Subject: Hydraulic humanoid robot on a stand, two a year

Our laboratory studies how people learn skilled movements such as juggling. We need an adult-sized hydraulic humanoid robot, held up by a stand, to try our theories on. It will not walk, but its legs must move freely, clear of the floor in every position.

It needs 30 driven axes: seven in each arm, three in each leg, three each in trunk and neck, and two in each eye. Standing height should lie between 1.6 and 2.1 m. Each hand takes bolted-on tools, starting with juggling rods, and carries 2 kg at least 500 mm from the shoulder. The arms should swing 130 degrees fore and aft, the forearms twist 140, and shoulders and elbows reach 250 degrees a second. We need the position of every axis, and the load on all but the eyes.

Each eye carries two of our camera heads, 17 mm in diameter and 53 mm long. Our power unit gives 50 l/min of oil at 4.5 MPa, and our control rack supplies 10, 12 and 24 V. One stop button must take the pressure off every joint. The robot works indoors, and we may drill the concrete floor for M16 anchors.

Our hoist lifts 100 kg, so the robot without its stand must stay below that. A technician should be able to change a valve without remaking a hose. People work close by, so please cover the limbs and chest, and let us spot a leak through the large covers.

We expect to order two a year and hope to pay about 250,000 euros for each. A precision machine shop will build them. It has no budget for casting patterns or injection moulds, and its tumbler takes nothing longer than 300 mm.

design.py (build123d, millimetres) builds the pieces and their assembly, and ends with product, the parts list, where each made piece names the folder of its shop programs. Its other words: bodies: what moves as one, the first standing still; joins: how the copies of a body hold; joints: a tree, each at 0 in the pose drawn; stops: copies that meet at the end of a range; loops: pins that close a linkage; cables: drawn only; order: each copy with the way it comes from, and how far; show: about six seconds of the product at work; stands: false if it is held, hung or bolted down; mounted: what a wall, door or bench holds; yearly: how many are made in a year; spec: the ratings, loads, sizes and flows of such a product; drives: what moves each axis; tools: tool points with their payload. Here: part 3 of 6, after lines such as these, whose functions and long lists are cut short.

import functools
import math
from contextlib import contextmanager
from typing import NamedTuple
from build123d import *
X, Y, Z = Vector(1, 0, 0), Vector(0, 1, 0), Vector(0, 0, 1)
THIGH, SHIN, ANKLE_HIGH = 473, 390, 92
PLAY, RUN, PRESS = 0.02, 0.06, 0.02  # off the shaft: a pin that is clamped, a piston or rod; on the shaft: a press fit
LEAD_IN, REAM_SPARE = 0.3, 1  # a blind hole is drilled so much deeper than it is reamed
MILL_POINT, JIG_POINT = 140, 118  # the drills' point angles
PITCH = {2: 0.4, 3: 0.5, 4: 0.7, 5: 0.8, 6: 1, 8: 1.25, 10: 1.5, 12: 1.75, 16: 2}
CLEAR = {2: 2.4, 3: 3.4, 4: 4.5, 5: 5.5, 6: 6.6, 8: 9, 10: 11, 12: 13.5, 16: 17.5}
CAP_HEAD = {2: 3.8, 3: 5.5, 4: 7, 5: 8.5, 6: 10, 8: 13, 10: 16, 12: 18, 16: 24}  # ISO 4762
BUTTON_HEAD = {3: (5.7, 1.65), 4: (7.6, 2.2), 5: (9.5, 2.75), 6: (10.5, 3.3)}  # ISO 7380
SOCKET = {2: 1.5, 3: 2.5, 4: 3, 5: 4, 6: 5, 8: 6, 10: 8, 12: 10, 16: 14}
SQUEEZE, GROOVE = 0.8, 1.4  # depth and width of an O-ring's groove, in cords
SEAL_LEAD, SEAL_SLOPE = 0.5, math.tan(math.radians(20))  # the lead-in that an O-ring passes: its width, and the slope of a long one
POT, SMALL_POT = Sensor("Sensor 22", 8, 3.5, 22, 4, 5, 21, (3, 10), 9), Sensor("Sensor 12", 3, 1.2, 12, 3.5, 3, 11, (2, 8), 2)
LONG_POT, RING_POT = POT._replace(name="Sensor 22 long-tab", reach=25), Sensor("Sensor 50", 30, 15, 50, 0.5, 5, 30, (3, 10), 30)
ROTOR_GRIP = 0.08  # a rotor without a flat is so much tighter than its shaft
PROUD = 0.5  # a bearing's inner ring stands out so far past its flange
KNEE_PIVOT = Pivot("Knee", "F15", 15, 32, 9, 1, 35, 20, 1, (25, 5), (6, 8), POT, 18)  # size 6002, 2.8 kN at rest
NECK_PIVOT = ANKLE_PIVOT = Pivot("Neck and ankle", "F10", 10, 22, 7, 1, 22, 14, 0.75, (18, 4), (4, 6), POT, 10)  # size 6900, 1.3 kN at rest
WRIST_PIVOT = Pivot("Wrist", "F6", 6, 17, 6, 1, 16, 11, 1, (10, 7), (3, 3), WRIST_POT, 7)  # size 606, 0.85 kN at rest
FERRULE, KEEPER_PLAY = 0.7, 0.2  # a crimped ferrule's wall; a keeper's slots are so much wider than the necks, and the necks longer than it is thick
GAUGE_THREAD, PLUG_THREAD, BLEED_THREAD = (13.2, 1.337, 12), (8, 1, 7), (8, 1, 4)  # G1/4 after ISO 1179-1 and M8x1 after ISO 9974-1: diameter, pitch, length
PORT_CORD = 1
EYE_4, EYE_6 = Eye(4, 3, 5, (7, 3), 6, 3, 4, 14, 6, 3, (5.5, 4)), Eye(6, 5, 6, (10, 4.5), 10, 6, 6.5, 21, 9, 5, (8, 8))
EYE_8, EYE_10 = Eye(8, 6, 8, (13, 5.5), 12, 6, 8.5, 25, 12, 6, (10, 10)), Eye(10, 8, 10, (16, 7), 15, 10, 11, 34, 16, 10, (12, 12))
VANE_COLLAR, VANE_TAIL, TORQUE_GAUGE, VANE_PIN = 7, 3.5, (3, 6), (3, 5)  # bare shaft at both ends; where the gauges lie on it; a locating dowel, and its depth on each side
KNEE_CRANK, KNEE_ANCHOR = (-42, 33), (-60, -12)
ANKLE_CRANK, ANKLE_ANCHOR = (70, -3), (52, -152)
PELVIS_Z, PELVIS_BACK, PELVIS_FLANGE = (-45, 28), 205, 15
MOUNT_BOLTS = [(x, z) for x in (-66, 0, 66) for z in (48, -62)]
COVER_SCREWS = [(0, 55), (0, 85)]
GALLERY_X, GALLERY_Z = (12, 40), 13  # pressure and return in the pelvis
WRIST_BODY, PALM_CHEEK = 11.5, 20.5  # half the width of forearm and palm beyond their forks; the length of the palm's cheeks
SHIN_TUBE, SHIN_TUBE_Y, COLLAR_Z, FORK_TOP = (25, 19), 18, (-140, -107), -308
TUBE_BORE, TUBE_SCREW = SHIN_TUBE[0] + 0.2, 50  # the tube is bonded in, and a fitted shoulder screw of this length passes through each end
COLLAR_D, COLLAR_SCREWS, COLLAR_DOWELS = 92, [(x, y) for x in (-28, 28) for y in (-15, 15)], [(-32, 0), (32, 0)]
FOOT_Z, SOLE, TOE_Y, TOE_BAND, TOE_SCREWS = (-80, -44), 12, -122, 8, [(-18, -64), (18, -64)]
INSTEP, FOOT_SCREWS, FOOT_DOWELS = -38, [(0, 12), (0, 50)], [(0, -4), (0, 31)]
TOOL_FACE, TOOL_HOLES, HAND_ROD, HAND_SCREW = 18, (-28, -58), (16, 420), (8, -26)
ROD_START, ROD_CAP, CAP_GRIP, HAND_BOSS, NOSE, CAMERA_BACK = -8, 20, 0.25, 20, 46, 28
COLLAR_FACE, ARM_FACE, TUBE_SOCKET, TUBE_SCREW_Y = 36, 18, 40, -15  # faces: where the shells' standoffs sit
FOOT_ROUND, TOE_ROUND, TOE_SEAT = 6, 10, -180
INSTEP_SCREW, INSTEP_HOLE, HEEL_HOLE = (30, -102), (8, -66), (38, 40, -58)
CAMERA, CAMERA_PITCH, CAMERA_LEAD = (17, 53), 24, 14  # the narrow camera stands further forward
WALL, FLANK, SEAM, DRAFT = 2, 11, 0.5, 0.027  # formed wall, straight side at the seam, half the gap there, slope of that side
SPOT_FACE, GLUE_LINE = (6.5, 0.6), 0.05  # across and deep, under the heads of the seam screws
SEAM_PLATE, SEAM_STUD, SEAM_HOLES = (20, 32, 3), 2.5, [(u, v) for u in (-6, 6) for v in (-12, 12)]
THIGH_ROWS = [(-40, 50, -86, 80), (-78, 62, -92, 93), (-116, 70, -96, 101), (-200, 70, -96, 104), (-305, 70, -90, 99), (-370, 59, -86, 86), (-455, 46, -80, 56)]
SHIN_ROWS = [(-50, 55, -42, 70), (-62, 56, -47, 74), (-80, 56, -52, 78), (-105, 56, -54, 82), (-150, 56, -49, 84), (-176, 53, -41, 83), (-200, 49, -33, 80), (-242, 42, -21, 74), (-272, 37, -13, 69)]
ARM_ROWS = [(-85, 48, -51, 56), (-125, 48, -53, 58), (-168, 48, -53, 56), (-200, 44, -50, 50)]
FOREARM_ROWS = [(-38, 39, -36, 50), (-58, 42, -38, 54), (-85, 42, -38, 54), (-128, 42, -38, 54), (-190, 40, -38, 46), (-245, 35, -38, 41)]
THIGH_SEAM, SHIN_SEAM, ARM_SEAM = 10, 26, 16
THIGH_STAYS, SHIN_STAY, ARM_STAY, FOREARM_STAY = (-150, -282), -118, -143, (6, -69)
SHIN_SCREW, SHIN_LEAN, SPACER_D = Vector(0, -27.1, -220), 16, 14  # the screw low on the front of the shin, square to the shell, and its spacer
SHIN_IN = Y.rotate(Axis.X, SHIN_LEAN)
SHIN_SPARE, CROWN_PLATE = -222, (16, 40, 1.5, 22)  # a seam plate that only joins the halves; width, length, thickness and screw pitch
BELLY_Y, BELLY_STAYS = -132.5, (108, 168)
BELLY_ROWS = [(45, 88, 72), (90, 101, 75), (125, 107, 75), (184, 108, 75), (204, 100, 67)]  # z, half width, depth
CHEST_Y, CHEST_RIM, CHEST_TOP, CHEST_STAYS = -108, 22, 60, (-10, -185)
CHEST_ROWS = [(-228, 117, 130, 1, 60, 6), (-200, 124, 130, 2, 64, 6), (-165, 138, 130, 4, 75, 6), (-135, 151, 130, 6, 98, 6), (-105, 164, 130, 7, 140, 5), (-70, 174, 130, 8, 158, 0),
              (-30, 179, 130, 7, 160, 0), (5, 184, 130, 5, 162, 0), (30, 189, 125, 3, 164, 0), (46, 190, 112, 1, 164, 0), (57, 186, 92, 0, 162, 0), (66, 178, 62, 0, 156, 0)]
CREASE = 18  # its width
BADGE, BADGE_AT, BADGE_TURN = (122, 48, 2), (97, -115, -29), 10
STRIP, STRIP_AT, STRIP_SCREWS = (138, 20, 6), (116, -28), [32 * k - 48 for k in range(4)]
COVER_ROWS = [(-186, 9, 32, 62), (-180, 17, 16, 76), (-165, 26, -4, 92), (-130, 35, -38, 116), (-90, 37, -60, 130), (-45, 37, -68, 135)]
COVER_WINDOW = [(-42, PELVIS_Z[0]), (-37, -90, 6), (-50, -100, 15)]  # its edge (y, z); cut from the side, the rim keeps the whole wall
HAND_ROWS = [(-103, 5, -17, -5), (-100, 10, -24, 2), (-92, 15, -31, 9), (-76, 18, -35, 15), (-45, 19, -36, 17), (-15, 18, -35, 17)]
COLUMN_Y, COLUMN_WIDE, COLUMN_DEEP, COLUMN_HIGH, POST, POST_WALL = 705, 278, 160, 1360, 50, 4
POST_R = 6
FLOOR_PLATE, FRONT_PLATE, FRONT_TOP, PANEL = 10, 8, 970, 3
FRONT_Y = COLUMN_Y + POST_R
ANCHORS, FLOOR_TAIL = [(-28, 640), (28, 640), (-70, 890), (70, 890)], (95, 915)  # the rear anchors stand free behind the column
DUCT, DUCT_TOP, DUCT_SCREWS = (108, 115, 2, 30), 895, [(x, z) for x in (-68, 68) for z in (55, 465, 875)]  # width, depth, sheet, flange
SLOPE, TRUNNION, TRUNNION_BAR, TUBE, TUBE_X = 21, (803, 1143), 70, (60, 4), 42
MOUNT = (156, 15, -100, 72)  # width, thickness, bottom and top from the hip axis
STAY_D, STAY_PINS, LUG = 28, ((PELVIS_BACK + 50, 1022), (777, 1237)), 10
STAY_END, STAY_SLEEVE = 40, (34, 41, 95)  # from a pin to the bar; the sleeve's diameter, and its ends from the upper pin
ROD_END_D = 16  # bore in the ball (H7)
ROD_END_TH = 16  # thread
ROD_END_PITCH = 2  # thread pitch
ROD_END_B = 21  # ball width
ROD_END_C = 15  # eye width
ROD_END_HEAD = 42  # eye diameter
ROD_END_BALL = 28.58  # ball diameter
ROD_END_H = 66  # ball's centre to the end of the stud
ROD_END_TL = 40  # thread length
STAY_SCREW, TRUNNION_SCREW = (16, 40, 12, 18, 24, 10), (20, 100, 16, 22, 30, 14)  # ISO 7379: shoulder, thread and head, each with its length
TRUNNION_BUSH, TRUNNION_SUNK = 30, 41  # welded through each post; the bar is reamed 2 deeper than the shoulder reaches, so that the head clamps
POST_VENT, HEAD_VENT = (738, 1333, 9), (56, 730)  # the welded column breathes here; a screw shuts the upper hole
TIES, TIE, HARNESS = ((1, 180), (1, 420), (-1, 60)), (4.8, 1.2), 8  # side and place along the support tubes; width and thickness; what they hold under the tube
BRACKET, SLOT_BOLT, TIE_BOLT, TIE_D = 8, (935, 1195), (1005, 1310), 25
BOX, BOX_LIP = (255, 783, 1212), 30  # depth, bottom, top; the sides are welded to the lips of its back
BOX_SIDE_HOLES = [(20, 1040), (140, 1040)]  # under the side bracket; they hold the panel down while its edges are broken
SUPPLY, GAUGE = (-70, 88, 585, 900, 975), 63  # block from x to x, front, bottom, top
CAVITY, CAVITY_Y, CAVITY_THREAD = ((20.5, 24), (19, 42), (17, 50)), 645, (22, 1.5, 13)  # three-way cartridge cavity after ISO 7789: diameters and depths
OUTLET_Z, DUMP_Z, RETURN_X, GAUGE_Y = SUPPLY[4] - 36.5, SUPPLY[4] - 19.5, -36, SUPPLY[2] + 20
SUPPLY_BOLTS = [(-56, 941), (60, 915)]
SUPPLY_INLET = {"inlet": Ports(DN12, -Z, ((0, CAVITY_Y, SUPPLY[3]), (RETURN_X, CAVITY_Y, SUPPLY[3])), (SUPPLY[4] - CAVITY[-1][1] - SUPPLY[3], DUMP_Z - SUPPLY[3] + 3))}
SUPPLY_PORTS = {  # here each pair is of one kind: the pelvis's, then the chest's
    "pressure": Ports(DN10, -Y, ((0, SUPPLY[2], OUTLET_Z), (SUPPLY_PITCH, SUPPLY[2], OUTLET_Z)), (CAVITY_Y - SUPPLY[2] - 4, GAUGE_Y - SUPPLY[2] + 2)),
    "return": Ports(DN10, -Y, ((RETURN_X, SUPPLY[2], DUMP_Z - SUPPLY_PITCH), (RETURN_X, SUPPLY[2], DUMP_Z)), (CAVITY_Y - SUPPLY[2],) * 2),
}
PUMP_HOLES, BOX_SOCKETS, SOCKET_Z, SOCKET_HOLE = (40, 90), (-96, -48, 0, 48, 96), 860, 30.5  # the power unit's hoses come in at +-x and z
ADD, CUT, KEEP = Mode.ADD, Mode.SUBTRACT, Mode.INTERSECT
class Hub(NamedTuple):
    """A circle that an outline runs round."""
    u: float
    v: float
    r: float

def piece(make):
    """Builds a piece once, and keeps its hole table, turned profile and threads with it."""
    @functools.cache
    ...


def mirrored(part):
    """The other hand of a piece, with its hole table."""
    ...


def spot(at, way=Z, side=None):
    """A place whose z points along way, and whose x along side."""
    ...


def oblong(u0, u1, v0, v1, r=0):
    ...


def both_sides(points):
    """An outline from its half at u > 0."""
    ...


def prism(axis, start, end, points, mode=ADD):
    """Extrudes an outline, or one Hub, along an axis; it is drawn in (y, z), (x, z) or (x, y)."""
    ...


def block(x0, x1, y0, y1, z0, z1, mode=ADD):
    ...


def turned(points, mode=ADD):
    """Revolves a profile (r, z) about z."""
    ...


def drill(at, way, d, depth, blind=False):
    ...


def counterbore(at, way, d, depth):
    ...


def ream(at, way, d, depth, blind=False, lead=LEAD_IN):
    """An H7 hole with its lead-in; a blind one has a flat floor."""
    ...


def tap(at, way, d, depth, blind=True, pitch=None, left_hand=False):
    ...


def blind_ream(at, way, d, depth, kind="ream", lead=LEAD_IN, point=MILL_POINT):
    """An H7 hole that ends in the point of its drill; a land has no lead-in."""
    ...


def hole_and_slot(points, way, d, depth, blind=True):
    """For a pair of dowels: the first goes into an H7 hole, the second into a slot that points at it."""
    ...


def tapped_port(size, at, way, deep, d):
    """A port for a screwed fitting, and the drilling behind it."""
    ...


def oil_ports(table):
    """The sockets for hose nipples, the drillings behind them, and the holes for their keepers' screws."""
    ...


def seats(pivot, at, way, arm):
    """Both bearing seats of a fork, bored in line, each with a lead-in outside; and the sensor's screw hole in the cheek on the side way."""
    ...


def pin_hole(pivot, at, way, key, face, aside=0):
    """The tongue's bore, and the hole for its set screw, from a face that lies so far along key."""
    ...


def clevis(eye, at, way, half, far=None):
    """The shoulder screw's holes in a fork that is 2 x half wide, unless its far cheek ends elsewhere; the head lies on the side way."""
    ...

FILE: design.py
@piece
def make_knee_block():
    pivot, eye, low, r = KNEE_PIVOT, EYE_10, COLLAR_Z[1], 42
    with BuildPart() as knee:
        prism("x", -r, r, [Hub(0, 0, pivot.boss), Hub(*KNEE_CRANK, 13), (-28, -28, 40), (-28, -72, 25), (-r - 1, low + 12), (-r - 1, low), (r + 1, low), (r + 1, low + 12), (23, -72, 25)])
        prism("y", -60, 60, both_sides([(r + 1, low), (r + 1, low + 12), (pivot.outer, -70, 25), (pivot.outer, 50)]), KEEP)
        with BuildSketch(Plane.XY.offset(low)):
            Rectangle(100, 100)
            Circle(r, mode=CUT)
        extrude(amount=40, mode=CUT)
        prism("z", -27, 50, oblong(-pivot.inner, pivot.inner, -23, 45, 8.5), CUT)
        prism("y", -60, -20, [Hub(0, z, eye.gap / 2) for z in (-16, 50)], CUT)
        seats(pivot, (0, 0, 0), X, -Z)
        tap((-pivot.outer, 0, -POT.reach), X, POT.screw[0], pivot.outer - pivot.inner, blind=False)
        clevis(eye, (0, *KNEE_CRANK), X, pivot.outer)
        for x, y in COLLAR_SCREWS:
            tap((x, y, low), Z, 6, 13.5)
        for x, y in COLLAR_DOWELS:
            blind_ream((x, y, low), Z, 6, 10)
    return knee.part


@piece
def make_shin_collar():
    (low, high), r, eye, (y, z) = COLLAR_Z, COLLAR_D / 2, EYE_6, ANKLE_ANCHOR
    seat = eye.gap / 2 + eye.lug
    with BuildPart() as collar:
        prism("z", low, high, [Hub(0, 0, r), (seat + 4, y + 8, 6), (-seat - 4, y + 8, 6)])
        prism("x", -seat, seat, [(y - 7.5, low), (y + 7.5, low), Hub(y, z, 7.5)])
        block(-eye.gap / 2, eye.gap / 2, y - 9, y + 9, z - 8, low - 3, CUT)
        ream((0, SHIN_TUBE_Y, low), Z, TUBE_BORE, high - low)
        clevis(eye, (0, y, z), X, seat)
        tube_screw(-r, SHIN_STAY)
        for u, v in COLLAR_SCREWS:
            drill((u, v, low), Z, CLEAR[6], high - low)
        hole_and_slot([(u, v, high) for u, v in COLLAR_DOWELS], -Z, 6, 10)
        for s in (1, -1):
            counterbore((s * r, SHIN_SEAM, SHIN_STAY), -s * X, 9, r - COLLAR_FACE)
            tap((s * COLLAR_FACE, SHIN_SEAM, SHIN_STAY), -s * X, 4, 9.5)
    return collar.part


def tube_screw(front, z, back=None):
    """The fitted screw that passes through the shin tube, from a face at y = front; its thread runs out at y = back, or is blind."""
    eye, end = EYE_8, TUBE_SCREW_Y + TUBE_SCREW
    counterbore((0, front, z), Y, eye.head[0] + 1, TUBE_SCREW_Y - front)
    blind_ream((0, TUBE_SCREW_Y, z), Y, eye.pin, TUBE_SCREW)
    tap((0, end, z), Y, eye.screw, back - end if back else eye.thread + 1.5, blind=not back)


@piece
def make_shin_tube():
    low, high = FORK_TOP - TUBE_SOCKET, COLLAR_Z[1]
    with BuildPart() as tube:
        with BuildSketch(Plane.XY.offset(low)):
            Circle(SHIN_TUBE[0] / 2)
            Circle(SHIN_TUBE[1] / 2, mode=CUT)
        extrude(amount=high - low)
        for z in (SHIN_STAY, FORK_TOP - TUBE_SOCKET / 2):
            ream((0, -SHIN_TUBE[0] / 2, z), Y, EYE_8.pin, SHIN_TUBE[0])
        start = SHIN_SCREW - Y * SHIN_TUBE_Y
        tap(start - SHIN_IN * ((start.Y + SHIN_TUBE[0] / 2) / SHIN_IN.Y + 1), SHIN_IN, 4, 5.5, blind=False)
    return tube.part


@piece
def make_ankle_fork():
    pivot, top = ANKLE_PIVOT, SHIN + FORK_TOP
    with BuildPart() as fork:
        prism("x", -pivot.outer, pivot.outer, [Hub(0, 0, pivot.boss), (15, 36, 6), (48, 36, 3), (48, top, 3), (-8, top, 3), (-28, top - 12, 3), (-28, 18, 25)])
        block(-pivot.inner, pivot.inner, -30, 20, -pivot.boss, 30, CUT)
        prism("y", -30, -18, [Hub(0, z, 7) for z in (23, 43)], CUT)
        seats(pivot, (0, 0, 0), X, Z)
        ream((0, SHIN_TUBE_Y, top), -Z, TUBE_BORE, TUBE_SOCKET, blind=True)
        tube_screw(-28, top - TUBE_SOCKET / 2, 48)
    return fork.part


@piece
def make_ankle_block():
    pivot, eye, wide = ANKLE_PIVOT, EYE_6, 21
    y, z = ANKLE_CRANK
    with BuildPart() as heel:
        prism("x", -wide, wide, [Hub(0, 0, 11), (-16, -20), (-16, INSTEP), (y - 4, INSTEP), (y + 9, -26), (y + 9, z + 10, 4), (y - 16, z + 10, 4), (y - 22, -10, 6), (16, -10, 6)])
        for s in (1, -1):
            prism("x", s * pivot.half, s * wide, oblong(-40, 44, -18, 30, 6.5), CUT)
        block(-eye.gap / 2, eye.gap / 2, y - 24, y + 9, z - 10, z + 10, CUT)
        pin_hole(pivot, (0, 0, 0), X, -Y, 12)
        clevis(eye, (0, y, z), X, wide)
        for u, v in FOOT_SCREWS:
            tap((u, v, INSTEP), Z, 6, 13.5)
        for u, v in FOOT_DOWELS:
            blind_ream((u, v, INSTEP), Z, 6, 10)
    return heel.part


FOOT_EDGE = both_sides([(48, TOE_Y), (48, -84, 90), (38, -20, 120), (38, 76, 30)])
TOE_EDGE = both_sides([(48, TOE_Y - TOE_BAND), (45, -193, 34)])


@piece
def make_foot():
    low, high = FOOT_Z
    with BuildPart() as foot:
        prism("z", low, high, FOOT_EDGE)
        fillet([e for e in foot.edges().group_by(Axis.Z)[-1] if e.center().Y > TOE_Y + 1], FOOT_ROUND)
        prism("z", high, INSTEP, oblong(-26, 26, -78, 66, 14))
        for s in (1, -1):
            prism("z", -62, high, oblong(s * 28, s * 70, -76, 16, 9), CUT)
            tap((s * INSTEP_SCREW[0], INSTEP_SCREW[1], high), -Z, 4, 9.5)
            tap((s * INSTEP_HOLE[0], INSTEP_HOLE[1], INSTEP), -Z, 3, 7)
            counterbore((s * HEEL_HOLE[0], *HEEL_HOLE[1:]), -s * X, 11, 8)
        prism("z", low, low + 14, oblong(-22, 22, -100, -6, 11), CUT)
        for x, y in FOOT_SCREWS:
            counterbore((x, y, low), Z, 11, INSTEP - low - 18)
            drill((x, y, INSTEP - 18), Z, CLEAR[6], 18)
        hole_and_slot([(x, y, INSTEP) for x, y in FOOT_DOWELS], -Z, 6, 10)
        for x, z in TOE_SCREWS:
            tap((x, TOE_Y, z), Y, 5, 13.5)
    return foot.part


@piece
def make_toe():
    low, high = FOOT_Z
    with BuildPart() as toe:
        prism("z", low, high - 4, TOE_EDGE)
        fillet([e for e in toe.edges().group_by(Axis.Z)[-1] if e.center().Y < TOE_Y - TOE_BAND - 1], TOE_ROUND)
        for x, z in TOE_SCREWS:
            counterbore((x, -193, z), Y, 9, 193 + TOE_SEAT)
            drill((x, TOE_SEAT, z), Y, CLEAR[5], TOE_Y - TOE_BAND - TOE_SEAT)
    return toe.part


@piece
def make_toe_band():
    """Rubber between foot and toe, which lets the toe give."""
    low, high = FOOT_Z
    with BuildPart() as band:
        prism("z", 0, TOE_BAND, both_sides([(48, low), (48, high, FOOT_ROUND)]))
        for x, z in TOE_SCREWS:
            prism("z", 0, TOE_BAND, Hub(x, z, 3), CUT)
    return band.part


@piece
def make_sole():
    with BuildPart() as sole:
        prism("z", 0, SOLE, both_sides([(48, TOE_Y - TOE_BAND + 2), (48, -84, 90), (38, -20, 120), (38, 76, 30)]))
    return sole.part


@piece
def make_toe_sole():
    with BuildPart() as sole:
        prism("z", 0, SOLE, TOE_EDGE)
    return sole.part

# ================================================================ shells
def eased(rows, count):
    """Rows at even steps along their outline, on curves that pass through the given ones and never overshoot them."""
    rows = sorted(rows)
    steps = [math.hypot(b[0] - a[0], max(abs(v - u) for u, v in zip(a[1:3], b[1:3]))) for a, b in zip(rows, rows[1:])]
    rates = [[(v - u) / h for u, v in zip(a, b)] for a, b, h in zip(rows, rows[1:], steps)]
    slopes = [rates[0], *([2 * p * q / (p + q) if p * q > 0 else 0 for p, q in zip(a, b)] for a, b in zip(rates, rates[1:])), rates[-1]]
    out = []
    for i in range(count):
        s, k = i * sum(steps) / (count - 1), 0
        while k < len(steps) - 1 and s > steps[k]:
            s, k = s - steps[k], k + 1
        t, h = s / steps[k], steps[k]
        out.append([(1 + 2 * t) * (1 - t) ** 2 * a + t * (1 - t) ** 2 * h * p + t * t * (3 - 2 * t) * b + t * t * (t - 1) * h * q for a, b, p, q in zip(rows[k], rows[k + 1], slopes[k], slopes[k + 1])])
    return out


def walled(rows, wall, signs):
    """The rows one wall further in; signs says which way is in for each size."""
    slope = lambda k, i: (rows[min(k + 1, len(rows) - 1)][i] - rows[max(k - 1, 0)][i]) / (rows[min(k + 1, len(rows) - 1)][0] - rows[max(k - 1, 0)][0])
    return [[r[0], *(v + sign * wall * min(math.hypot(1, slope(k, i)), 2.5) for i, (v, sign) in enumerate(zip(r[1:], signs), 1))] for k, r in enumerate(rows)]


def arch(half, deep, full, count, crowd=None):
    """Points (x, y) at even steps on half a rounded oblong; full: 2 is an ellipse, 4 nearly square. crowd: the x of a crease, at which the steps are shorter."""
    fine = [(half * math.copysign(abs(math.cos(t)) ** (2 / full), math.cos(t)), deep * abs(math.sin(t)) ** (2 / full)) for t in (math.pi * (1 - math.cos(k * math.pi / 600)) / 2 for k in range(601))]
    run = [0]
    for a, b in zip(fine, fine[1:]):
        run.append(run[-1] + math.dist(a, b) + (3 * abs(a[0] - b[0]) * math.exp(-((abs(a[0] + b[0]) / 2 - crowd) / CREASE) ** 2) if crowd else 0))
    points = [(half, 0)]
    for k in range(1, count):
        goal = run[-1] * k / count
        i = next(i for i, s in enumerate(run) if s >= goal)
        t = (goal - run[i - 1]) / (run[i] - run[i - 1])
        points.append(tuple(a + (b - a) * t for a, b in zip(fine[i - 1], fine[i])))
    return points + [(-half, 0)]


def trough(points):
    """A formed section: straight drafted sides that run on past the seam, and the arch between them."""
    middle, half = (points[0].X + points[-1].X) / 2, (points[0].X - points[-1].X) / 2
    points = [Vector(p.X - (p.X - middle) * FLANK * DRAFT / half, FLANK + p.Y, p.Z) for p in points]
    step = (points[1] - points[0]).length
    right, left = points[0] + Vector(DRAFT, -1, 0) * 2 * FLANK, points[-1] + Vector(-DRAFT, -1, 0) * 2 * FLANK
    curve = Edge.make_spline(points, [Vector(-DRAFT, 1, 0) * step, Vector(-DRAFT, -1, 0) * step], parameters=list(range(len(points))), scale=False)
    return Wire([Edge.make_line(right, points[0]), curve, Edge.make_line(points[-1], left), Edge.make_line(left, right)])


def inset(grid, wall):
    """A surface of level rows of points, one wall further in; each point keeps its height."""
    def moved(i, j):
        row, last = grid[i], len(grid[i]) - 1
        along = row[j + 1] - row[j - 1] if 0 < j < last else Y * (1 if j == 0 else -1)
        normal = along.cross(grid[min(i + 1, len(grid) - 1)][j] - grid[max(i - 1, 0)][j]).normalized()
        level = Vector(normal.X, normal.Y)
        return row[j] - level * (wall / level.dot(level))
    return [[moved(i, j) for j in range(len(row))] for i, row in enumerate(grid)]


class Shell(NamedTuple):
    """A half shell that is formed along +y from its seam. rows: z, x from and to, depth; trim: its edge seen along x; holes: (at, way)."""
    rows: tuple
    trim: tuple
    holes: tuple = ()


def half_shell(rows, seam, way, trim, stays, *more):
    """The front (way -1) or back (way 1) of a limb, with the holes for a seam plate on both sides at each stay."""
    seats = [seam_place(rows, z, s) for z in stays for s in (1, -1)]
    holes = [(seat.origin + Y * u + seat.y_dir * v + seat.z_dir * (WALL + 1), -seat.z_dir) for seat in seats for u, v in SEAM_HOLES if u > 0]
    return Shell(tuple((z, -half, half, way * ((back if way > 0 else front) - seam)) for z, half, front, back in rows), tuple(trim), (*holes, *more))


def width_at(rows, z, column=1):
    upper, lower = next((a, b) for a, b in zip(rows, rows[1:]) if b[0] <= z)
    return upper[column] + (lower[column] - upper[column]) * (z - upper[0]) / (lower[0] - upper[0])


def seam_place(rows, z, s):
    """The inside of a limb's seam on the side s, with z pointing out."""
    out = Vector(s, 0, width_at(rows, z - 0.5) - width_at(rows, z + 0.5)).normalized()
    return Plane(Vector(s * width_at(rows, z), 0, z) - out * WALL, x_dir=Y, z_dir=out)


def forearm_shell(s):
    """The forearm's halves lie left (s = 1) and right of it."""
    holes = [(Vector(-s * (width_at(FOREARM_ROWS, z, column) + way), u, z + v), s * way * X) for z, column, way in FOREARM_SEAMS for u, v in SEAM_HOLES if u > 0]
    holes += [(Vector(-s * FOREARM_STAY[0], FOREARM_ROWS[1][1] + 1, FOREARM_STAY[1] - z), -Y) for z in (0, CROWN_PLATE[3])]
    return Shell(tuple((z, *sorted((-s * front, -s * back)), half) for z, half, front, back in FOREARM_ROWS), ((SEAM, -90), (20, -86, 6.5), (25, -47, 4), (60, -47), (60, -238), (SEAM, -233)), tuple(holes))


FOREARM_SEAMS = [(-124, 2, -1), (-212, 2, -1), (-108, 3, 1)]  # z, which size of the row, and the side
SHELLS = {
    "Thigh front shell": half_shell(THIGH_ROWS, THIGH_SEAM, -1, [(SEAM, -122), (50, -104, 80), (88, -64, 25), (115, -58), (115, -442), (66, -438, 25), (34, -372, 40), (SEAM, -352)], THIGH_STAYS),
    "Thigh back shell": half_shell(THIGH_ROWS, THIGH_SEAM, 1, [(SEAM, -122), (35, -108, 40), (110, -112), (110, -340), (SEAM, -352)], THIGH_STAYS),
    "Shin front shell": half_shell(SHIN_ROWS, SHIN_SEAM, -1, [(SEAM, -70), (40, -66, 60), (95, -56), (95, -236), (SEAM, -254)], (SHIN_STAY, SHIN_SPARE),
                                   ((SHIN_SCREW - SHIN_IN - Y * SHIN_SEAM).rotate(Axis.Z, 180), SHIN_IN.rotate(Axis.Z, 180))),
    "Shin back shell": half_shell(SHIN_ROWS, SHIN_SEAM, 1, [(SEAM, -70), (70, -74), (70, -228), (25, -254, 20), (SEAM, -254)], (SHIN_STAY, SHIN_SPARE)),
    "Upper-arm front shell": half_shell(ARM_ROWS, ARM_SEAM, -1, [(SEAM, -92), (75, -98), (75, -190), (35, -190, 30), (SEAM, -174)], (ARM_STAY,)),
    "Upper-arm back shell": half_shell(ARM_ROWS, ARM_SEAM, 1, [(SEAM, -92), (55, -92), (55, -192), (SEAM, -174)], (ARM_STAY,)),
    "Forearm left shell": forearm_shell(1),
    "Forearm right shell": forearm_shell(-1),
    "Belly shell": Shell(tuple((z, -half, half, deep) for z, half, deep in BELLY_ROWS), ((SEAM, 168, 14), (40, 184, 30), (90, 184), (90, 56), (67, 56), (58, 82, 22), (13, 82, 12)),
                         tuple((Vector(0, BELLY_ROWS[2][2] + 1, z), -Y) for z in BELLY_STAYS)),
}


@functools.cache
def shell_body(name, wall):
    rows = eased(SHELLS[name].rows, 21)
    grid = [[Vector((a + b) / 2 + x, y, z) for x, y in arch((b - a) / 2, deep - FLANK, 2.4, 12)] for z, a, b, deep in rows]
    return Solid.make_loft([trough(row) for row in inset(grid, wall)])


def shell_trim(name):
    with BuildPart() as trim:
        prism("x", -150, 150, list(SHELLS[name].trim))
    return trim.part


@piece
def make_shell(name):
    with BuildPart() as shell:
        add(shell_body(name, 0))
        add(shell_trim(name), mode=KEEP)
        add(shell_body(name, WALL), mode=CUT)
        for at, way in SHELLS[name].holes:
            drill(at, way, CLEAR[4] if way.Y else CLEAR[3], WALL + 2.5)
            if not way.Y:
                counterbore(at, way, SPOT_FACE[0], 1 + SPOT_FACE[1])
    return shell.part


def ramp(t):
    t = min(max(t, 0), 1)
    return t * t * (3 - 2 * t)


# The chest is formed along +y from its rim, like the other shells; so x points to the robot's right
BADGE_PLACE = spot((-BADGE_AT[0], CHEST_RIM - BADGE_AT[1], BADGE_AT[2]), Y.rotate(Axis.Z, BADGE_TURN), X.rotate(Axis.Z, BADGE_TURN))
CHEST_TRIM = [(SEAM, CHEST_TOP + 5), (SEAM, 42, 6), (94, 42, 11), (100, -72, 16), (24, -88, 9), (38, -150, 120), (64, -214, 25), (160, -214), (160, CHEST_TOP + 5)]
NECK_NOTCH = [(-46, -20), (46, -20), (46, 122, 40), (-46, 122, 40)]
CHEST_ROOF, BOSS_FLARE = 0.04, (0.3, 0.65)  # slopes of the shoulders' top, and of the ends and sides of the badge's boss
STRIP_PLACES = [spot((s * STRIP_AT[0], CHEST_RIM - STRIP_AT[1], CHEST_TOP), Z + Y * CHEST_ROOF, X) for s in (1, -1)]


@functools.cache
def chest_body(wall):
    grid = []
    for z, half, deep, swell, crease, fall in eased(CHEST_ROWS, 41):
        points = arch(half, deep - FLANK, 3.5, 52, crease)
        grid.append([Vector(x * (1 - y * DRAFT / half), y * (1 + (swell * ramp((abs(x) - 14) / 40) - fall * ramp((abs(x) - crease) / CREASE + 0.5)) / deep), z) for x, y in points])
    with BuildPart() as chest:
        add(Solid.make_loft([trough(row) for row in inset(grid, wall)]))
        prism("x", -250, 250, [(-20, -300), (200, -300), (200, CHEST_TOP - wall - 150 * CHEST_ROOF), (-20, CHEST_TOP - wall + 70 * CHEST_ROOF)], KEEP)
        radii = lambda drop: [size / 2 + 4 + drop * flare - wall * math.hypot(1, flare) for size, flare in zip(BADGE, BOSS_FLARE)]
        boss = Solid.make_loft([Pos(0, 0, -drop) * Wire.make_ellipse(*radii(drop)) for drop in (wall, 30)], True)
        add(BADGE_PLACE * boss.fillet(3.5 - wall, boss.faces().sort_by(Axis.Z)[-1].edges()))
    return chest.part


def chest_trim():
    with BuildPart() as trim:
        prism("x", -250, 250, CHEST_TRIM)
        prism("z", 20, CHEST_TOP + 10, NECK_NOTCH, CUT)
    return trim.part


@piece
def make_chest_shell():
    with BuildPart() as shell:
        add(chest_body(0))
        add(chest_body(WALL), mode=CUT)
        add(chest_trim(), mode=KEEP)
        for z in CHEST_STAYS:
            drill((0, CHEST_RIM - CHEST_Y + 1, z), -Y, CLEAR[4], WALL + 2.5)
        for roof in map(Plane, STRIP_PLACES):
            for x in STRIP_SCREWS:
                drill(roof.origin + X * x + roof.z_dir, -roof.z_dir, CLEAR[4], WALL + 2.5)
    return shell.part


@piece
def make_badge():
    with BuildPart() as badge:
        with BuildSketch():
            Ellipse(BADGE[0] / 2, BADGE[1] / 2)
        extrude(amount=BADGE[2])
    return badge.part


@piece
def make_top_strip():
    long, wide, thick = STRIP
    with BuildPart() as strip:
        with BuildSketch():
            SlotOverall(long, wide)
            with Locations([(x, 0) for x in STRIP_SCREWS]):
                Circle(CLEAR[4] / 2, mode=CUT)
        extrude(amount=thick)
    return strip.part


SEAM_SECTION = both_sides([(SEAM_PLATE[0] / 2, -SEAM_PLATE[2]), (SEAM_PLATE[0] / 2, -SEAM_PLATE[0] / 2 * DRAFT), (0, 0)])


@piece
def make_seam_plate():
    """Lies inside a seam; its ridge follows the draft of both shells."""
    _, long, thick = SEAM_PLATE
    with BuildPart() as plate:
        prism("y", -long / 2, long / 2, SEAM_SECTION)
        tap((0, 0, -thick), Z, 4, thick, blind=False)
        for u, v in SEAM_HOLES:
            tap((u, v, -thick), Z, 3, thick, blind=False)
    return plate.part


@piece
def make_crown_plate():
    wide, long, thick, pitch = CROWN_PLATE
    return flat_piece(thick, oblong(-long / 2, long / 2, -wide / 2, wide / 2, 3), [(s * pitch / 2, 0, CLEAR[4]) for s in (1, -1)])


@piece
def make_shin_spacer():
    """Drawn in the shin; it sits astride the tube."""
    with BuildPart() as spacer:
        with BuildSketch(Plane(SHIN_SCREW, z_dir=SHIN_IN)):
            Circle(SPACER_D / 2)
            Circle(CLEAR[4] / 2, mode=CUT)
        extrude(amount=SHIN_TUBE_Y - SHIN_SCREW.Y)
        prism("z", SHIN_SCREW.Z - 20, SHIN_SCREW.Z + 40, Hub(0, SHIN_TUBE_Y, SHIN_TUBE[0] / 2), CUT)
        add(spot(Y * SHIN_SEAM, Z, -X) * shell_body("Shin front shell", WALL), mode=KEEP)
    return spacer.part


def pod(rows, wall, full):
    """A closed loft along z through rows (z, half width, front, back)."""
    rows = walled(eased([(z, front, back, half) for z, half, front, back in rows], 18), wall, (1, -1, -1))
    rows = [r for r in rows if r[0] >= rows[0][0] + wall]
    rings = []
    for z, front, back, half in rows:
        points = arch(half, (back - front) / 2, full, 12)
        rings.append(Wire([Edge.make_spline([Vector(s * x, (front + back) / 2 + s * y, z) for s in (1, -1) for x, y in points[:-1]], periodic=True, parameters=list(range(25)))]))
    return Solid.make_loft(rings)


@piece
def make_pelvis_cover():
    top, sill = PELVIS_Z[0], COVER_WINDOW[-1][1]
    with BuildPart() as cover:
        add(pod(COVER_ROWS[:-1] + [(top + 5, *COVER_ROWS[-1][1:])], 0, 2.8))
        add(pod(COVER_ROWS[:-1] + [(top + 8, *COVER_ROWS[-1][1:])], 3, 2.8), mode=CUT)
        block(-60, 60, -100, 200, top, top + 20, CUT)
        block(-35.5, 35.5, COVER_SCREWS[0][1] - 10, COVER_SCREWS[0][1] + 10, top - 5, top)
        block(-8, 8, COVER_SCREWS[0][1], COVER_SCREWS[1][1] + 10, top - 5, top)
        prism("x", -60, 60, [*COVER_WINDOW, (-100, sill), (-100, top)], CUT)
        for x, y in COVER_SCREWS:
            prism("z", top - 5, top, Hub(x, y, CLEAR[4] / 2), CUT)
            prism("z", -200, -120, Hub(x, y, 4.5), CUT)  # for the driver
    return cover.part


@piece
def make_hand_cover():
    half, cheek, (y, z) = WRIST_BODY, WRIST_PIVOT.outer, HAND_SCREW
    with BuildPart() as cover:
        add(pod(HAND_ROWS[:-1] + [(-10, *HAND_ROWS[-1][1:])], 0, 3.2))
        add(pod(HAND_ROWS[:-1] + [(-8, *HAND_ROWS[-1][1:])], 2, 3.2), mode=CUT)
        block(-30, 30, -50, 50, HAND_ROWS[-1][0], 0, CUT)
        block(-half - 0.5, half + 0.5, 1, 30, -88, 0, CUT)
        block(-cheek - 0.5, cheek + 0.5, 1, 30, -PALM_CHEEK - 0.3, 0, CUT)
        prism("x", half, HAND_BOSS, Hub(y, z, 5))
        prism("x", half, HAND_BOSS, Hub(y, z, CLEAR[3] / 2), CUT)
    return cover.part


# ================================================================ stand
def box_section(start, end):
    with BuildSketch(Plane.XY.offset(start)) as ring:
        RectangleRounded(POST, COLUMN_DEEP, POST_R)
        RectangleRounded(POST - 2 * POST_WALL, COLUMN_DEEP - 2 * POST_WALL, POST_R - POST_WALL, mode=CUT)
    extrude(ring.sketch, amount=end - start)


@piece
def make_left_column_post():
    """z as in the stand; the long side of the mitre is at +x."""
    with BuildPart() as post:
        box_section(FLOOR_PLATE, COLUMN_HIGH)
        prism("y", -COLUMN_DEEP, COLUMN_DEEP, [(POST / 2, COLUMN_HIGH), (-POST / 2, COLUMN_HIGH), (-POST / 2, COLUMN_HIGH - POST)], CUT)
        drill((POST / 2, TRUNNION[0] - COLUMN_Y - COLUMN_DEEP / 2, TRUNNION[1]), -X, TRUNNION_BUSH, POST)
        drill((POST / 2, POST_VENT[0] - COLUMN_Y - COLUMN_DEEP / 2, POST_VENT[1]), -X, POST_VENT[2], POST_WALL)
    return post.part


@piece
def make_right_column_post():
    return mirrored(make_left_column_post())


@piece
def make_column_head():
    half = COLUMN_WIDE / 2
    with BuildPart() as head:
        box_section(-half, half)
        prism("y", -COLUMN_DEEP, COLUMN_DEEP, [(POST / 2, -half), (POST / 2, half), (-POST / 2, half - POST), (-POST / 2, POST - half)], KEEP)
        tap((POST / 2, COLUMN_Y + COLUMN_DEEP / 2 - HEAD_VENT[1], HEAD_VENT[0]), -X, 6, POST_WALL, blind=False)
    return head.part


def flat_piece(thick, edge, holes=()):
    with BuildPart() as plate:
        prism("z", 0, thick, edge)
        for x, y, d in holes:
            prism("z", 0, thick, Hub(x, y, d / 2), CUT)
    return plate.part


@piece
def make_floor_plate():
    """With four holes for M16 floor anchors."""
    half, duct, back = COLUMN_WIDE / 2, DUCT[0] / 2, COLUMN_Y + COLUMN_DEEP
    return flat_piece(FLOOR_PLATE, both_sides([(duct, FRONT_Y - DUCT[1], 4), (duct, COLUMN_Y, 5), (half, COLUMN_Y, POST_R), (half, back, POST_R), (FLOOR_TAIL[0], back, 5), (*FLOOR_TAIL, 15)]),
                      [(x, y, CLEAR[16]) for x, y in ANCHORS])


@piece
def make_front_plate():
    half = COLUMN_WIDE / 2 - POST
    with BuildPart() as plate:
        prism("z", 0, FRONT_PLATE, oblong(-half, half, FLOOR_PLATE, FRONT_TOP))
        prism("z", 0, FRONT_PLATE, oblong(-48, 20, 640, 780, 20), CUT)  # way for the hoses
        for x, z in DUCT_SCREWS:
            tap((x, z, FRONT_PLATE), -Z, 6, FRONT_PLATE, blind=False)
        for x, z in SUPPLY_BOLTS:
            tap((x, z, FRONT_PLATE), -Z, 8, FRONT_PLATE, blind=False)
    return plate.part


@piece
def make_back_panel():
    half = COLUMN_WIDE / 2 - POST
    return flat_piece(PANEL, oblong(-half, half, FLOOR_PLATE, COLUMN_HIGH - POST), [(0, SOCKET_Z, 60), *((s * PUMP_HOLES[0], PUMP_HOLES[1], 30) for s in (-1, 1))])


def bent(points, thick):
    """The section of a bent sheet whose outside follows points; all bends are square, with an inside radius of one thickness."""
    ways = [(Vector(*b) - Vector(*a)).normalized() for a, b in zip(points, points[1:])]
    outer, inner = [], []
    for k, p in enumerate(points):
        before, after = ways[max(k - 1, 0)], ways[min(k, len(ways) - 1)]
        turn = before.cross(after).Z
        q = Vector(*p) + (Z.cross(before) + Z.cross(after)) * (thick if turn else thick / 2)
        outer.append((*p, thick * (2 if turn > 0 else 1)) if turn else p)
        inner.append((q.X, q.Y, thick * (1 if turn > 0 else 2)) if turn else (q.X, q.Y))
    return outer + inner[::-1]


DUCT_CORNERS = both_sides([(DUCT[0] / 2 + DUCT[3], -DUCT[2]), (DUCT[0] / 2, -DUCT[2]), (DUCT[0] / 2, -DUCT[1])])[::-1]
BOX_CORNERS = both_sides([(COLUMN_WIDE / 2, BOX[0] - BOX_LIP), (COLUMN_WIDE / 2, BOX[0])])


@piece
def make_hose_duct():
    thick = DUCT[2]
    with BuildPart() as duct:
        prism("z", FLOOR_PLATE + 2, DUCT_TOP, bent(DUCT_CORNERS, thick))
        for x, z in DUCT_SCREWS:
            prism("y", -thick, 0, Hub(x, z, CLEAR[6] / 2), CUT)
    return duct.part


@piece
def make_rear_box():
    deep, low, high = BOX
    with BuildPart() as box:
        prism("z", low, high, bent(BOX_CORNERS, PANEL))
        for x in BOX_SOCKETS:
            prism("y", deep - PANEL, deep, Hub(x, SOCKET_Z, SOCKET_HOLE / 2), CUT)
    return box.part


@piece
def make_rear_box_side():
    """Drawn in (y, z), from the back of the column; its edge lies in the post's rounded corner."""
    deep, low, high = BOX
    return flat_piece(PANEL, oblong(-0.8, deep - BOX_LIP, low, high), [(SLOT_BOLT[0] - COLUMN_Y - COLUMN_DEEP, SLOT_BOLT[1], CLEAR[12]), *((y, z, CLEAR[5]) for y, z in BOX_SIDE_HOLES)])


@piece
def make_side_bracket():
    """Drawn in (y, z) of the stand."""
    y, reach = TRUNNION[0], math.dist(SLOT_BOLT, TRUNNION)
    with BuildPart() as bracket:
        prism("z", 0, BRACKET, [(y - 28, 1024, 8), (1035, 1024, 8), Hub(*TIE_BOLT, 28), (915, 1268, 20), (y - 28, 1268, 8)])
        with BuildSketch():
            with BuildLine(mode=Mode.PRIVATE) as swing:
                CenterArc(TRUNNION, reach, -34, 68)
            SlotArc(swing.line.edge(), CLEAR[12])
            with Locations(TRUNNION):
                Circle(TRUNNION_SCREW[0] / 2 + 0.5)
            with Locations(TIE_BOLT):
                Circle(CLEAR[12] / 2)
        extrude(amount=BRACKET, mode=CUT)
    return bracket.part


@piece
def make_tie_bar():
    half = COLUMN_WIDE / 2
    with BuildPart() as bar:
        prism("z", -half, half, Hub(0, 0, TIE_D / 2))
        for s in (1, -1):
            tap((0, 0, s * half), -s * Z, 12, 23)
    return bar.part


@piece
def make_trunnion():
    half, (d, _, screw, long, _, _) = COLUMN_WIDE / 2 - POST, TRUNNION_SCREW
    with BuildPart() as bar:
        prism("z", -half, half, oblong(-TRUNNION_BAR / 2, TRUNNION_BAR / 2, -TRUNNION_BAR / 2, TRUNNION_BAR / 2))
        for s in (1, -1):
            blind_ream((0, 0, s * half), -s * Z, d, TRUNNION_SUNK, point=JIG_POINT)
            tap((0, 0, s * (half - TRUNNION_SUNK)), -s * Z, screw, long + PITCH[screw])
    return bar.part


@piece
def make_trunnion_bush():
    """Welded through a post, and then reamed in line with its fellow."""
    with BuildPart() as bush:
        prism("z", 0, POST, Hub(0, 0, TRUNNION_BUSH / 2))
        ream((0, 0, POST), -Z, TRUNNION_SCREW[0], POST)
    return bush.part


MOUNT_Y = PELVIS_BACK + MOUNT[1]
TUBE_LONG = (TRUNNION[0] - MOUNT_Y) / math.cos(math.radians(SLOPE))
STAY_LONG = math.dist(*STAY_PINS)


@piece
def make_support_tube():
    """From the trunnion's axis along z; x is up."""
    r, lean = TUBE[0] / 2, math.tan(math.radians(SLOPE))
    with BuildPart() as tube:
        with BuildSketch(Plane.XY.offset(TRUNNION_BAR / 2)):
            Circle(r)
            Circle(r - TUBE[1], mode=CUT)
        extrude(amount=TUBE_LONG)
        prism("y", -TUBE[0], TUBE[0], [(2 * r, 0), (2 * r, TUBE_LONG - 2 * r * lean), (-2 * r, TUBE_LONG + 2 * r * lean), (-2 * r, 0)], KEEP)
    return tube.part


@piece
def make_stay():
    """A turnbuckle between two rod ends: one turn moves the hips 33 up or down. Its lower thread is left-handed."""
    deep = ROD_END_H - STAY_END + 10
    with BuildPart() as stay:
        prism("z", STAY_END, STAY_LONG - STAY_END, Hub(0, 0, STAY_D / 2))
        tap((0, 0, STAY_END), Z, ROD_END_TH, deep, left_hand=True)
        tap((0, 0, STAY_LONG - STAY_END), -Z, ROD_END_TH, deep)
        drill((STAY_D / 2, 0, STAY_END + deep + 16), -X, 8, STAY_D)  # for a tommy bar
    return stay.part


def stay_lug(edge):
    """Each pair is reamed in line after welding."""
    with BuildPart() as lug:
        prism("z", 0, LUG, edge)
        ream((0, 0, LUG), -Z, STAY_SCREW[0], LUG)
    return lug.part


@piece
def make_stay_sleeve():
    d, near, far = STAY_SLEEVE
    with BuildPart() as sleeve:
        turned([(STAY_D / 2 + RUN / 2, STAY_LONG - far), (d / 2 - 2, STAY_LONG - far), (d / 2, STAY_LONG - far + 2), (d / 2, STAY_LONG - near - 1), (d / 2 - 1, STAY_LONG - near), (STAY_D / 2 + RUN / 2, STAY_LONG - near)])
    return sleeve.part


@piece
def make_head_lug():
    """It spans the head's whole underside, and so bears on both its upright walls."""
    drop, front, back = COLUMN_HIGH - POST - STAY_PINS[1][1], FRONT_Y - STAY_PINS[1][0], COLUMN_Y + COLUMN_DEEP - POST_R - PANEL - STAY_PINS[1][0]
    return stay_lug([Hub(0, 0, 22), (back, drop - 45), (back, drop), (front, drop), (front, drop - 12), (-22, drop - 30, 20)])


@piece
def make_mount_lug():
    reach = STAY_PINS[0][0] - MOUNT_Y
    return stay_lug([Hub(0, 0, 19), (-reach, 14), (-reach, -24)])


@piece
def make_mount_plate():
    wide, thick, low, high = MOUNT
    with BuildPart() as plate:
        prism("z", 0, thick, oblong(-wide / 2, wide / 2, low, high, 8))
        prism("z", 0, thick, [Hub(x, GALLERY_Z, 16) for x in GALLERY_X], CUT)  # way for the supply hoses
        for x, z in MOUNT_BOLTS:
            tap((x, z, thick), -Z, 10, thick, blind=False)
    return plate.part


@piece
def make_supply_block():
    """Drawn in the stand's coordinates. The pump's oil enters the cartridge's nose; both outlets and the gauge lie behind it, at its middle port; its top port dumps them to the return."""
    x0, x1, front, low, high = SUPPLY
    with BuildPart() as supply:
        prism("y", front, FRONT_Y, oblong(x0, x1, low, high, 4))
        for x, v in SUPPLY_BOLTS:
            counterbore((x, front, v), Y, 14, FRONT_Y - front - 62)
            drill((x, FRONT_Y, v), -Y, CLEAR[8], 62)
        d, pitch, long = CAVITY_THREAD
        tap((0, CAVITY_Y, high), -Z, d, long + 1.5 * pitch, pitch=pitch)
        drill((0, CAVITY_Y, high - long), -Z, CAVITY[0][0], CAVITY[0][1] - long, blind=True)
        for (_, start), (land, end) in zip(CAVITY, CAVITY[1:]):
            blind_ream((0, CAVITY_Y, high - start), -Z, land, end - start - REAM_SPARE, "land")
        oil_ports(SUPPLY_INLET | SUPPLY_PORTS)
        tapped_port(GAUGE_THREAD, (x1, GAUGE_Y, OUTLET_Z), -X, x1, 9)  # the gauge's port, and the gallery between both outlets
        tapped_port(PLUG_THREAD, (x0, CAVITY_Y, DUMP_Z), X, -x0 - 4, 6)  # the dump; a plug shuts its mouth
    return supply.part


# ================================================================ bought parts
def hexagon(across, start, end, mode=ADD):
    r = across / math.sqrt(3)
    prism("z", start, end, [(r * math.cos(k * math.pi / 3), r * math.sin(k * math.pi / 3)) for k in range(6)], mode)


def ring(inner, outer, start, end):
    with BuildPart() as part:
        turned([(inner / 2, start), (outer / 2, start), (outer / 2, end), (inner / 2, end)])
    return part.part


def shank(d, long):
    return [(0, -long), (d / 2 - 0.12 * d, -long), (d / 2, 0.12 * d - long), (d / 2, 0)]


def make_cap_screw(d, long):
    r = CAP_HEAD[d] / 2
    with BuildPart() as screw:
        turned([*shank(d, long), (r, 0), (r, 0.9 * d), (r - 0.08 * d, d), (0, d)])
        hexagon(SOCKET[d], 0.45 * d, d, CUT)
    return screw.part


def make_button_screw(d, long):
    head, high = BUTTON_HEAD[d]
    with BuildPart() as screw:
        turned([*shank(d, long), (head / 2, 0), (head / 2, 0.15 * high), (0.36 * head, 0.75 * high, 0.3 * head), (0.22 * head, high), (0, high)])
        hexagon(0.62 * d, 0.4 * high, high, CUT)
    return screw.part


def make_set_screw(d, long):
    with BuildPart() as screw:
        turned([*shank(d, long), (0, 0)])
        hexagon(d / 2, -long / 2, 0, CUT)
    return screw.part


def make_fitted_screw(d, long, screw, thread_long, head, high):
    """z = 0 is the shoulder's face."""
    r = (d - 0.04) / 2
    with BuildPart() as fitted:
        turned([*shank(screw, thread_long), (r, 0), (r, long), (head / 2, long), (head / 2, long + high - 0.4), (head / 2 - 0.4, long + high), (0, long + high)])
        hexagon(d / 2, long + high / 3, long + high, CUT)
    return fitted.part


def make_shoulder_screw(eye, long):
    return make_fitted_screw(eye.pin, long, eye.screw, eye.thread, *eye.head)


def make_rod_end_body():
    with BuildPart() as body:
        with Locations(Location((0, 0, 0), (90, 0, 0))):
            Cylinder(ROD_END_HEAD / 2, ROD_END_C)
        fillet(body.edges().filter_by(GeomType.CIRCLE), ROD_END_C * 0.15)
        with BuildSketch(Plane.XZ):  # half of the neck and stud, turned about z
            with BuildLine():
                Polyline((0, -ROD_END_BALL / 4 - ROD_END_HEAD / 4), (ROD_END_TH * 0.58, -ROD_END_BALL / 4 - ROD_END_HEAD / 4), (ROD_END_TH * 0.56, -ROD_END_HEAD / 2 - ROD_END_PITCH), (ROD_END_TH / 2, ROD_END_TL - ROD_END_H), (ROD_END_TH / 2, ROD_END_PITCH - ROD_END_H), (ROD_END_TH / 2 - ROD_END_PITCH * 0.7, -ROD_END_H), (0, -ROD_END_H), close=True)
            make_face()
        revolve(axis=Axis.Z)
        with Locations(Location((0, ROD_END_C / 2, 0), (90, 0, 0)), Location((0, -ROD_END_C / 2, 0), (90, 0, 0))):
            Cylinder(ROD_END_BALL * 0.35 + ROD_END_HEAD * 0.15, ROD_END_C * 0.1, mode=Mode.SUBTRACT)  # the race lies a little below the eye's faces
        Sphere(ROD_END_BALL / 2 + 0.03, mode=Mode.SUBTRACT)
    return body.part


def make_rod_end_ball():
    with BuildPart() as ball:
        Sphere(ROD_END_BALL / 2)
        Box(ROD_END_BALL, ROD_END_B, ROD_END_BALL, mode=Mode.INTERSECT)
        with Locations(Location((0, 0, 0), (90, 0, 0))):
            Cylinder(ROD_END_D / 2, ROD_END_B, mode=Mode.SUBTRACT)
    return ball.part


def make_nut(d, across, high):
    with BuildPart() as nut:
        hexagon(across, 0, high)
        prism("z", 0, high, Hub(0, 0, d / 2), CUT)
    return nut.part


def make_insert_nut(d, across, high):
    with BuildPart() as nut:
        hexagon(across, 0, high - max(1.8, 0.3 * d))
        prism("z", 0, high, Hub(0, 0, 0.47 * across))
        prism("z", 0, high, Hub(0, 0, d / 2), CUT)
    return nut.part


def make_circlip(vane):
    groove, _, thick, high = vane.clip
    with BuildPart() as clip:
        prism("z", 0, thick, Hub(0, 0.2 * high, groove / 2 + 0.8 * high))
        for s in (1, -1):
            prism("z", 0, thick, Hub(s * 1.4 * high, -groove / 2 - 0.2 * high, 0.75 * high))
        prism("z", 0, thick, Hub(0, 0, groove / 2), CUT)
        block(-0.7 * high, 0.7 * high, -groove, 0, 0, thick, CUT)
    return clip.part


def make_bush(eye):
    return ring(eye.pin, eye.bush[0], -eye.bush[1] / 2, eye.bush[1] / 2)


def make_torque_gauge(vane):
    return ring(vane.bearing[1] + 2 * GLUE_LINE, vane.bearing[1] + 3, *TORQUE_GAUGE)

def make_link_gauge(eye):
    """A foil half bridge under its potting; it lies on z = 0, along x."""
    long, wide, thick = eye.gauge
    return flat_piece(thick, oblong(-long / 2, long / 2, -wide / 2, wide / 2, 0.5))


def make_hose_nipple(hose):
    """z = 0 is the port's face. The band on the spigot is its O-ring, as it sits in the socket."""
    r, neck, ferrule, cord = (hose.spigot - RUN) / 2, hose.neck / 2, hose.d / 2 + FERRULE, 1 if hose.spigot < 10 else 1.5
    low, high = (-0.55 * hose.deep + s * cord * GROOVE / 2 for s in (-1, 1))
    end, floor = hose.floor + hose.d, hose.spigot / 2 - cord * SQUEEZE
    with BuildPart() as nipple:
        turned([(hose.way / 2, -hose.deep), (r - LEAD_IN, -hose.deep), (r, LEAD_IN - hose.deep), (r, low), (floor, low), (hose.spigot / 2, low + 0.3 * cord), (hose.spigot / 2, high - 0.3 * cord), (floor, high), (r, high),
                (r, 0), (neck, 0), (neck, hose.keeper + KEEPER_PLAY), (ferrule, hose.keeper + KEEPER_PLAY), (ferrule, end), (hose.d / 2, end), (hose.d / 2, hose.floor), (hose.way / 2, hose.floor)])
    return nipple.part


def make_screw_plug(size):
    with BuildPart() as plug:
        turned([*shank(*size[::2]), (6, 0), (6, 3), (0, 3)])
        hexagon(4, -2, 3, CUT)
    return plug.part


def make_cable_tie():
    """Round a support tube and the harness under it; x is up."""
    (wide, thick), r = TIE, TUBE[0] / 2
    loop = lambda more: [Hub(0, 0, r + more), Hub(-r - HARNESS / 2 - 0.5, 0, HARNESS / 2 + 0.5 + more)]
    with BuildPart() as tie:
        prism("z", -wide / 2, wide / 2, loop(thick))
        block(r, r + 6, -3, 3, -wide / 2 - 1, wide / 2 + 1)
        prism("z", -wide, wide, loop(0), CUT)
    return tie.part


def make_rod_cap():
    """z = 0 is the rod's end."""
    r = HAND_ROD[0] / 2
    with BuildPart() as cap:
        turned([(0, 0), (r - CAP_GRIP, 0), (r - CAP_GRIP, ROD_CAP), (r + 1.5, ROD_CAP), (r + 1.5, -2, 2), (0, -2)])
    return cap.part


def make_lock_nut(pivot):
    d, high = pivot.nut
    with BuildPart() as nut:
        turned([(pivot.d / 2, 0), (pivot.d / 2 + 1.5, 0), (d / 2, 1.2), (d / 2, high), (pivot.d / 2, high)])
        with PolarLocations(d / 2, 4):
            Box(4, 4, 2 * high, mode=CUT)
    return nut.part


def make_inner_ring(d, od, wide, before=0, behind=0):
    return ring(d, d + 0.32 * (od - d), -before, wide + behind)


def make_outer_ring(d, od, wide, lip=0):
    r = d / 2 + 0.16 * (od - d) + 0.05
    with BuildPart() as outer:
        turned([(r, 0.2), (od / 2 - 0.16 * (od - d), 0.2), (od / 2 - 0.16 * (od - d), 0), *([(od / 2 + lip * 0.9, 0), (od / 2 + lip * 0.9, lip), (od / 2, lip)] if lip else [(od / 2, 0)]),
                (od / 2, wide), (od / 2 - 0.16 * (od - d), wide), (od / 2 - 0.16 * (od - d), wide - 0.2), (r, wide - 0.2)])
    return outer.part


def make_flanged_inner_ring(pivot):
    return make_inner_ring(pivot.d, pivot.od, pivot.wide, PROUD, PROUD + pivot.lip)


def make_flanged_outer_ring(pivot):
    return make_outer_ring(pivot.d, pivot.od, pivot.wide, pivot.lip)


def raceway(pivot, z):
    """The radius of a taper roller bearing's outer raceway, from the back of its cup."""
    return pivot.od / 2 - 1 - (pivot.cup - z) / 4


def make_cup(pivot):
    with BuildPart() as cup:
        turned([(raceway(pivot, 0), 0), (pivot.od / 2 - 0.6, 0), (pivot.od / 2, 0.6), (pivot.od / 2, pivot.cup), (raceway(pivot, pivot.cup), pivot.cup)])
    return cup.part


def make_cone(pivot):
    """With its rollers and cage."""
    r, wide = pivot.d / 2, pivot.wide
    with BuildPart() as cone:
        turned([(r, 0), (r + 3, 0), (r + 3, 1), (raceway(pivot, 1) - 0.05, 1), (raceway(pivot, pivot.cup) - 0.05, pivot.cup), (r + 5, wide - 1.5), (r + 5, wide), (r, wide)])
    return cone.part


def make_o_ring(d, cord):
    with BuildPart() as seal:
        Torus((d + cord) / 2, cord / 2)
    return seal.part


def make_dowel(d, long):
    with BuildPart() as dowel:
        turned([(0, 0), (d / 2 - 0.3, 0), (d / 2, 0.8), (d / 2, long - 0.8), (d / 2 - 0.3, long), (0, long)])
    return dowel.part


def make_standoff(d, long, stud):
    """Hexagon standoff with a stud below z = 0; on top it has a second stud, or a thread if stud is 0."""
    with BuildPart() as standoff:
        hexagon(7 if d == 4 else 5.5, 0, long)
        prism("z", -2 * d + (d == 3), 0, Hub(0, 0, d / 2))
        prism("z", long, long + (stud or -2 * d), Hub(0, 0, d / 2), ADD if stud else CUT)
    return standoff.part


def make_sensor_body(sensor):
    top, foot = sensor.lift + sensor.thick, sensor.screw[0] - (0.7 if sensor.reach == LONG_POT.reach else 0)
    with BuildPart() as body:
        prism("z", sensor.lift, top, Hub(0, 0, sensor.d / 2))
        prism("z", sensor.lift, sensor.tab, [Hub(0, 0, sensor.screw[0] + 0.3), Hub(sensor.reach, 0, sensor.screw[0] + 0.3)])
        prism("z", 0, sensor.tab, Hub(sensor.reach, 0, foot))
        prism("z", 0, top, Hub(0, 0, sensor.bore / 2 + 1.55), CUT)
        prism("z", 0, top, Hub(sensor.reach, 0, CLEAR[sensor.screw[0]] / 2), CUT)
    return body.part


def make_sensor_rotor(sensor):
    r, low, high = sensor.bore / 2, sensor.lift, sensor.lift + sensor.thick
    with BuildPart() as rotor:
        add(ring(sensor.bore - ROTOR_GRIP * (sensor.flat == r), sensor.bore + 3, low, high))
        if sensor.flat < r:
            block(sensor.flat, r + 0.1, -r / 1.5, r / 1.5, low, high)
    return rotor.part


def make_valve(valve):
    cap, hose, (wide, high), (low, screw) = valve.wide * 0.38, valve.hose, valve.face, valve.sockets
    with BuildPart() as body:
        prism("z", 0, valve.high, oblong(-valve.wide / 2, valve.wide / 2, -valve.back, valve.nose, 1.5))
        prism("z", valve.high, valve.top, Hub(0, valve.nose - cap - 0.5, cap))  # torque motor
        fillet(body.edges().group_by(Axis.Z)[-1], cap / 4)
        block(-wide / 2, wide / 2, valve.nose - hose.deep - 2, valve.nose, 0, high)
        prism("y", valve.nose - valve.tapped, valve.nose, Hub(0, screw, valve.keeper_screw[0] / 2), CUT)
        for s in (1, -1):
            ream((s * valve.pitch / 2, valve.nose, low), -Y, hose.spigot, hose.deep + 0.5, blind=True, lead=SEAL_LEAD)
            prism("y", valve.nose - hose.deep - 1.5, valve.nose, Hub(s * valve.pitch / 2, low, hose.way / 2), CUT)
            prism("z", 0, valve.high, Hub(s * valve.screws, 0, CLEAR[valve.screw[0]] / 2), CUT)
            prism("z", 0, 3, Hub(0, s * valve.ports, valve.port / 2), CUT)
            prism("z", 0, PORT_CORD * SQUEEZE, Hub(0, s * valve.ports, valve.ring / 2 + PORT_CORD + 0.1), CUT)
    return body.part


def make_camera():
    d, long = CAMERA
    with BuildPart() as camera:
        turned([(0, 0), (d / 2 - 1, 0), (d / 2 - 0.01, 1), (d / 2 - 0.01, long - 11), (d / 2 - 1, long - 11), (d / 2 - 1, long - 10), (d / 2 - 0.01, long - 10), (d / 2 - 0.01, long), (d / 2 - 2, long), (d / 2 - 4, long - 2), (0, long - 1)])
    return camera.part
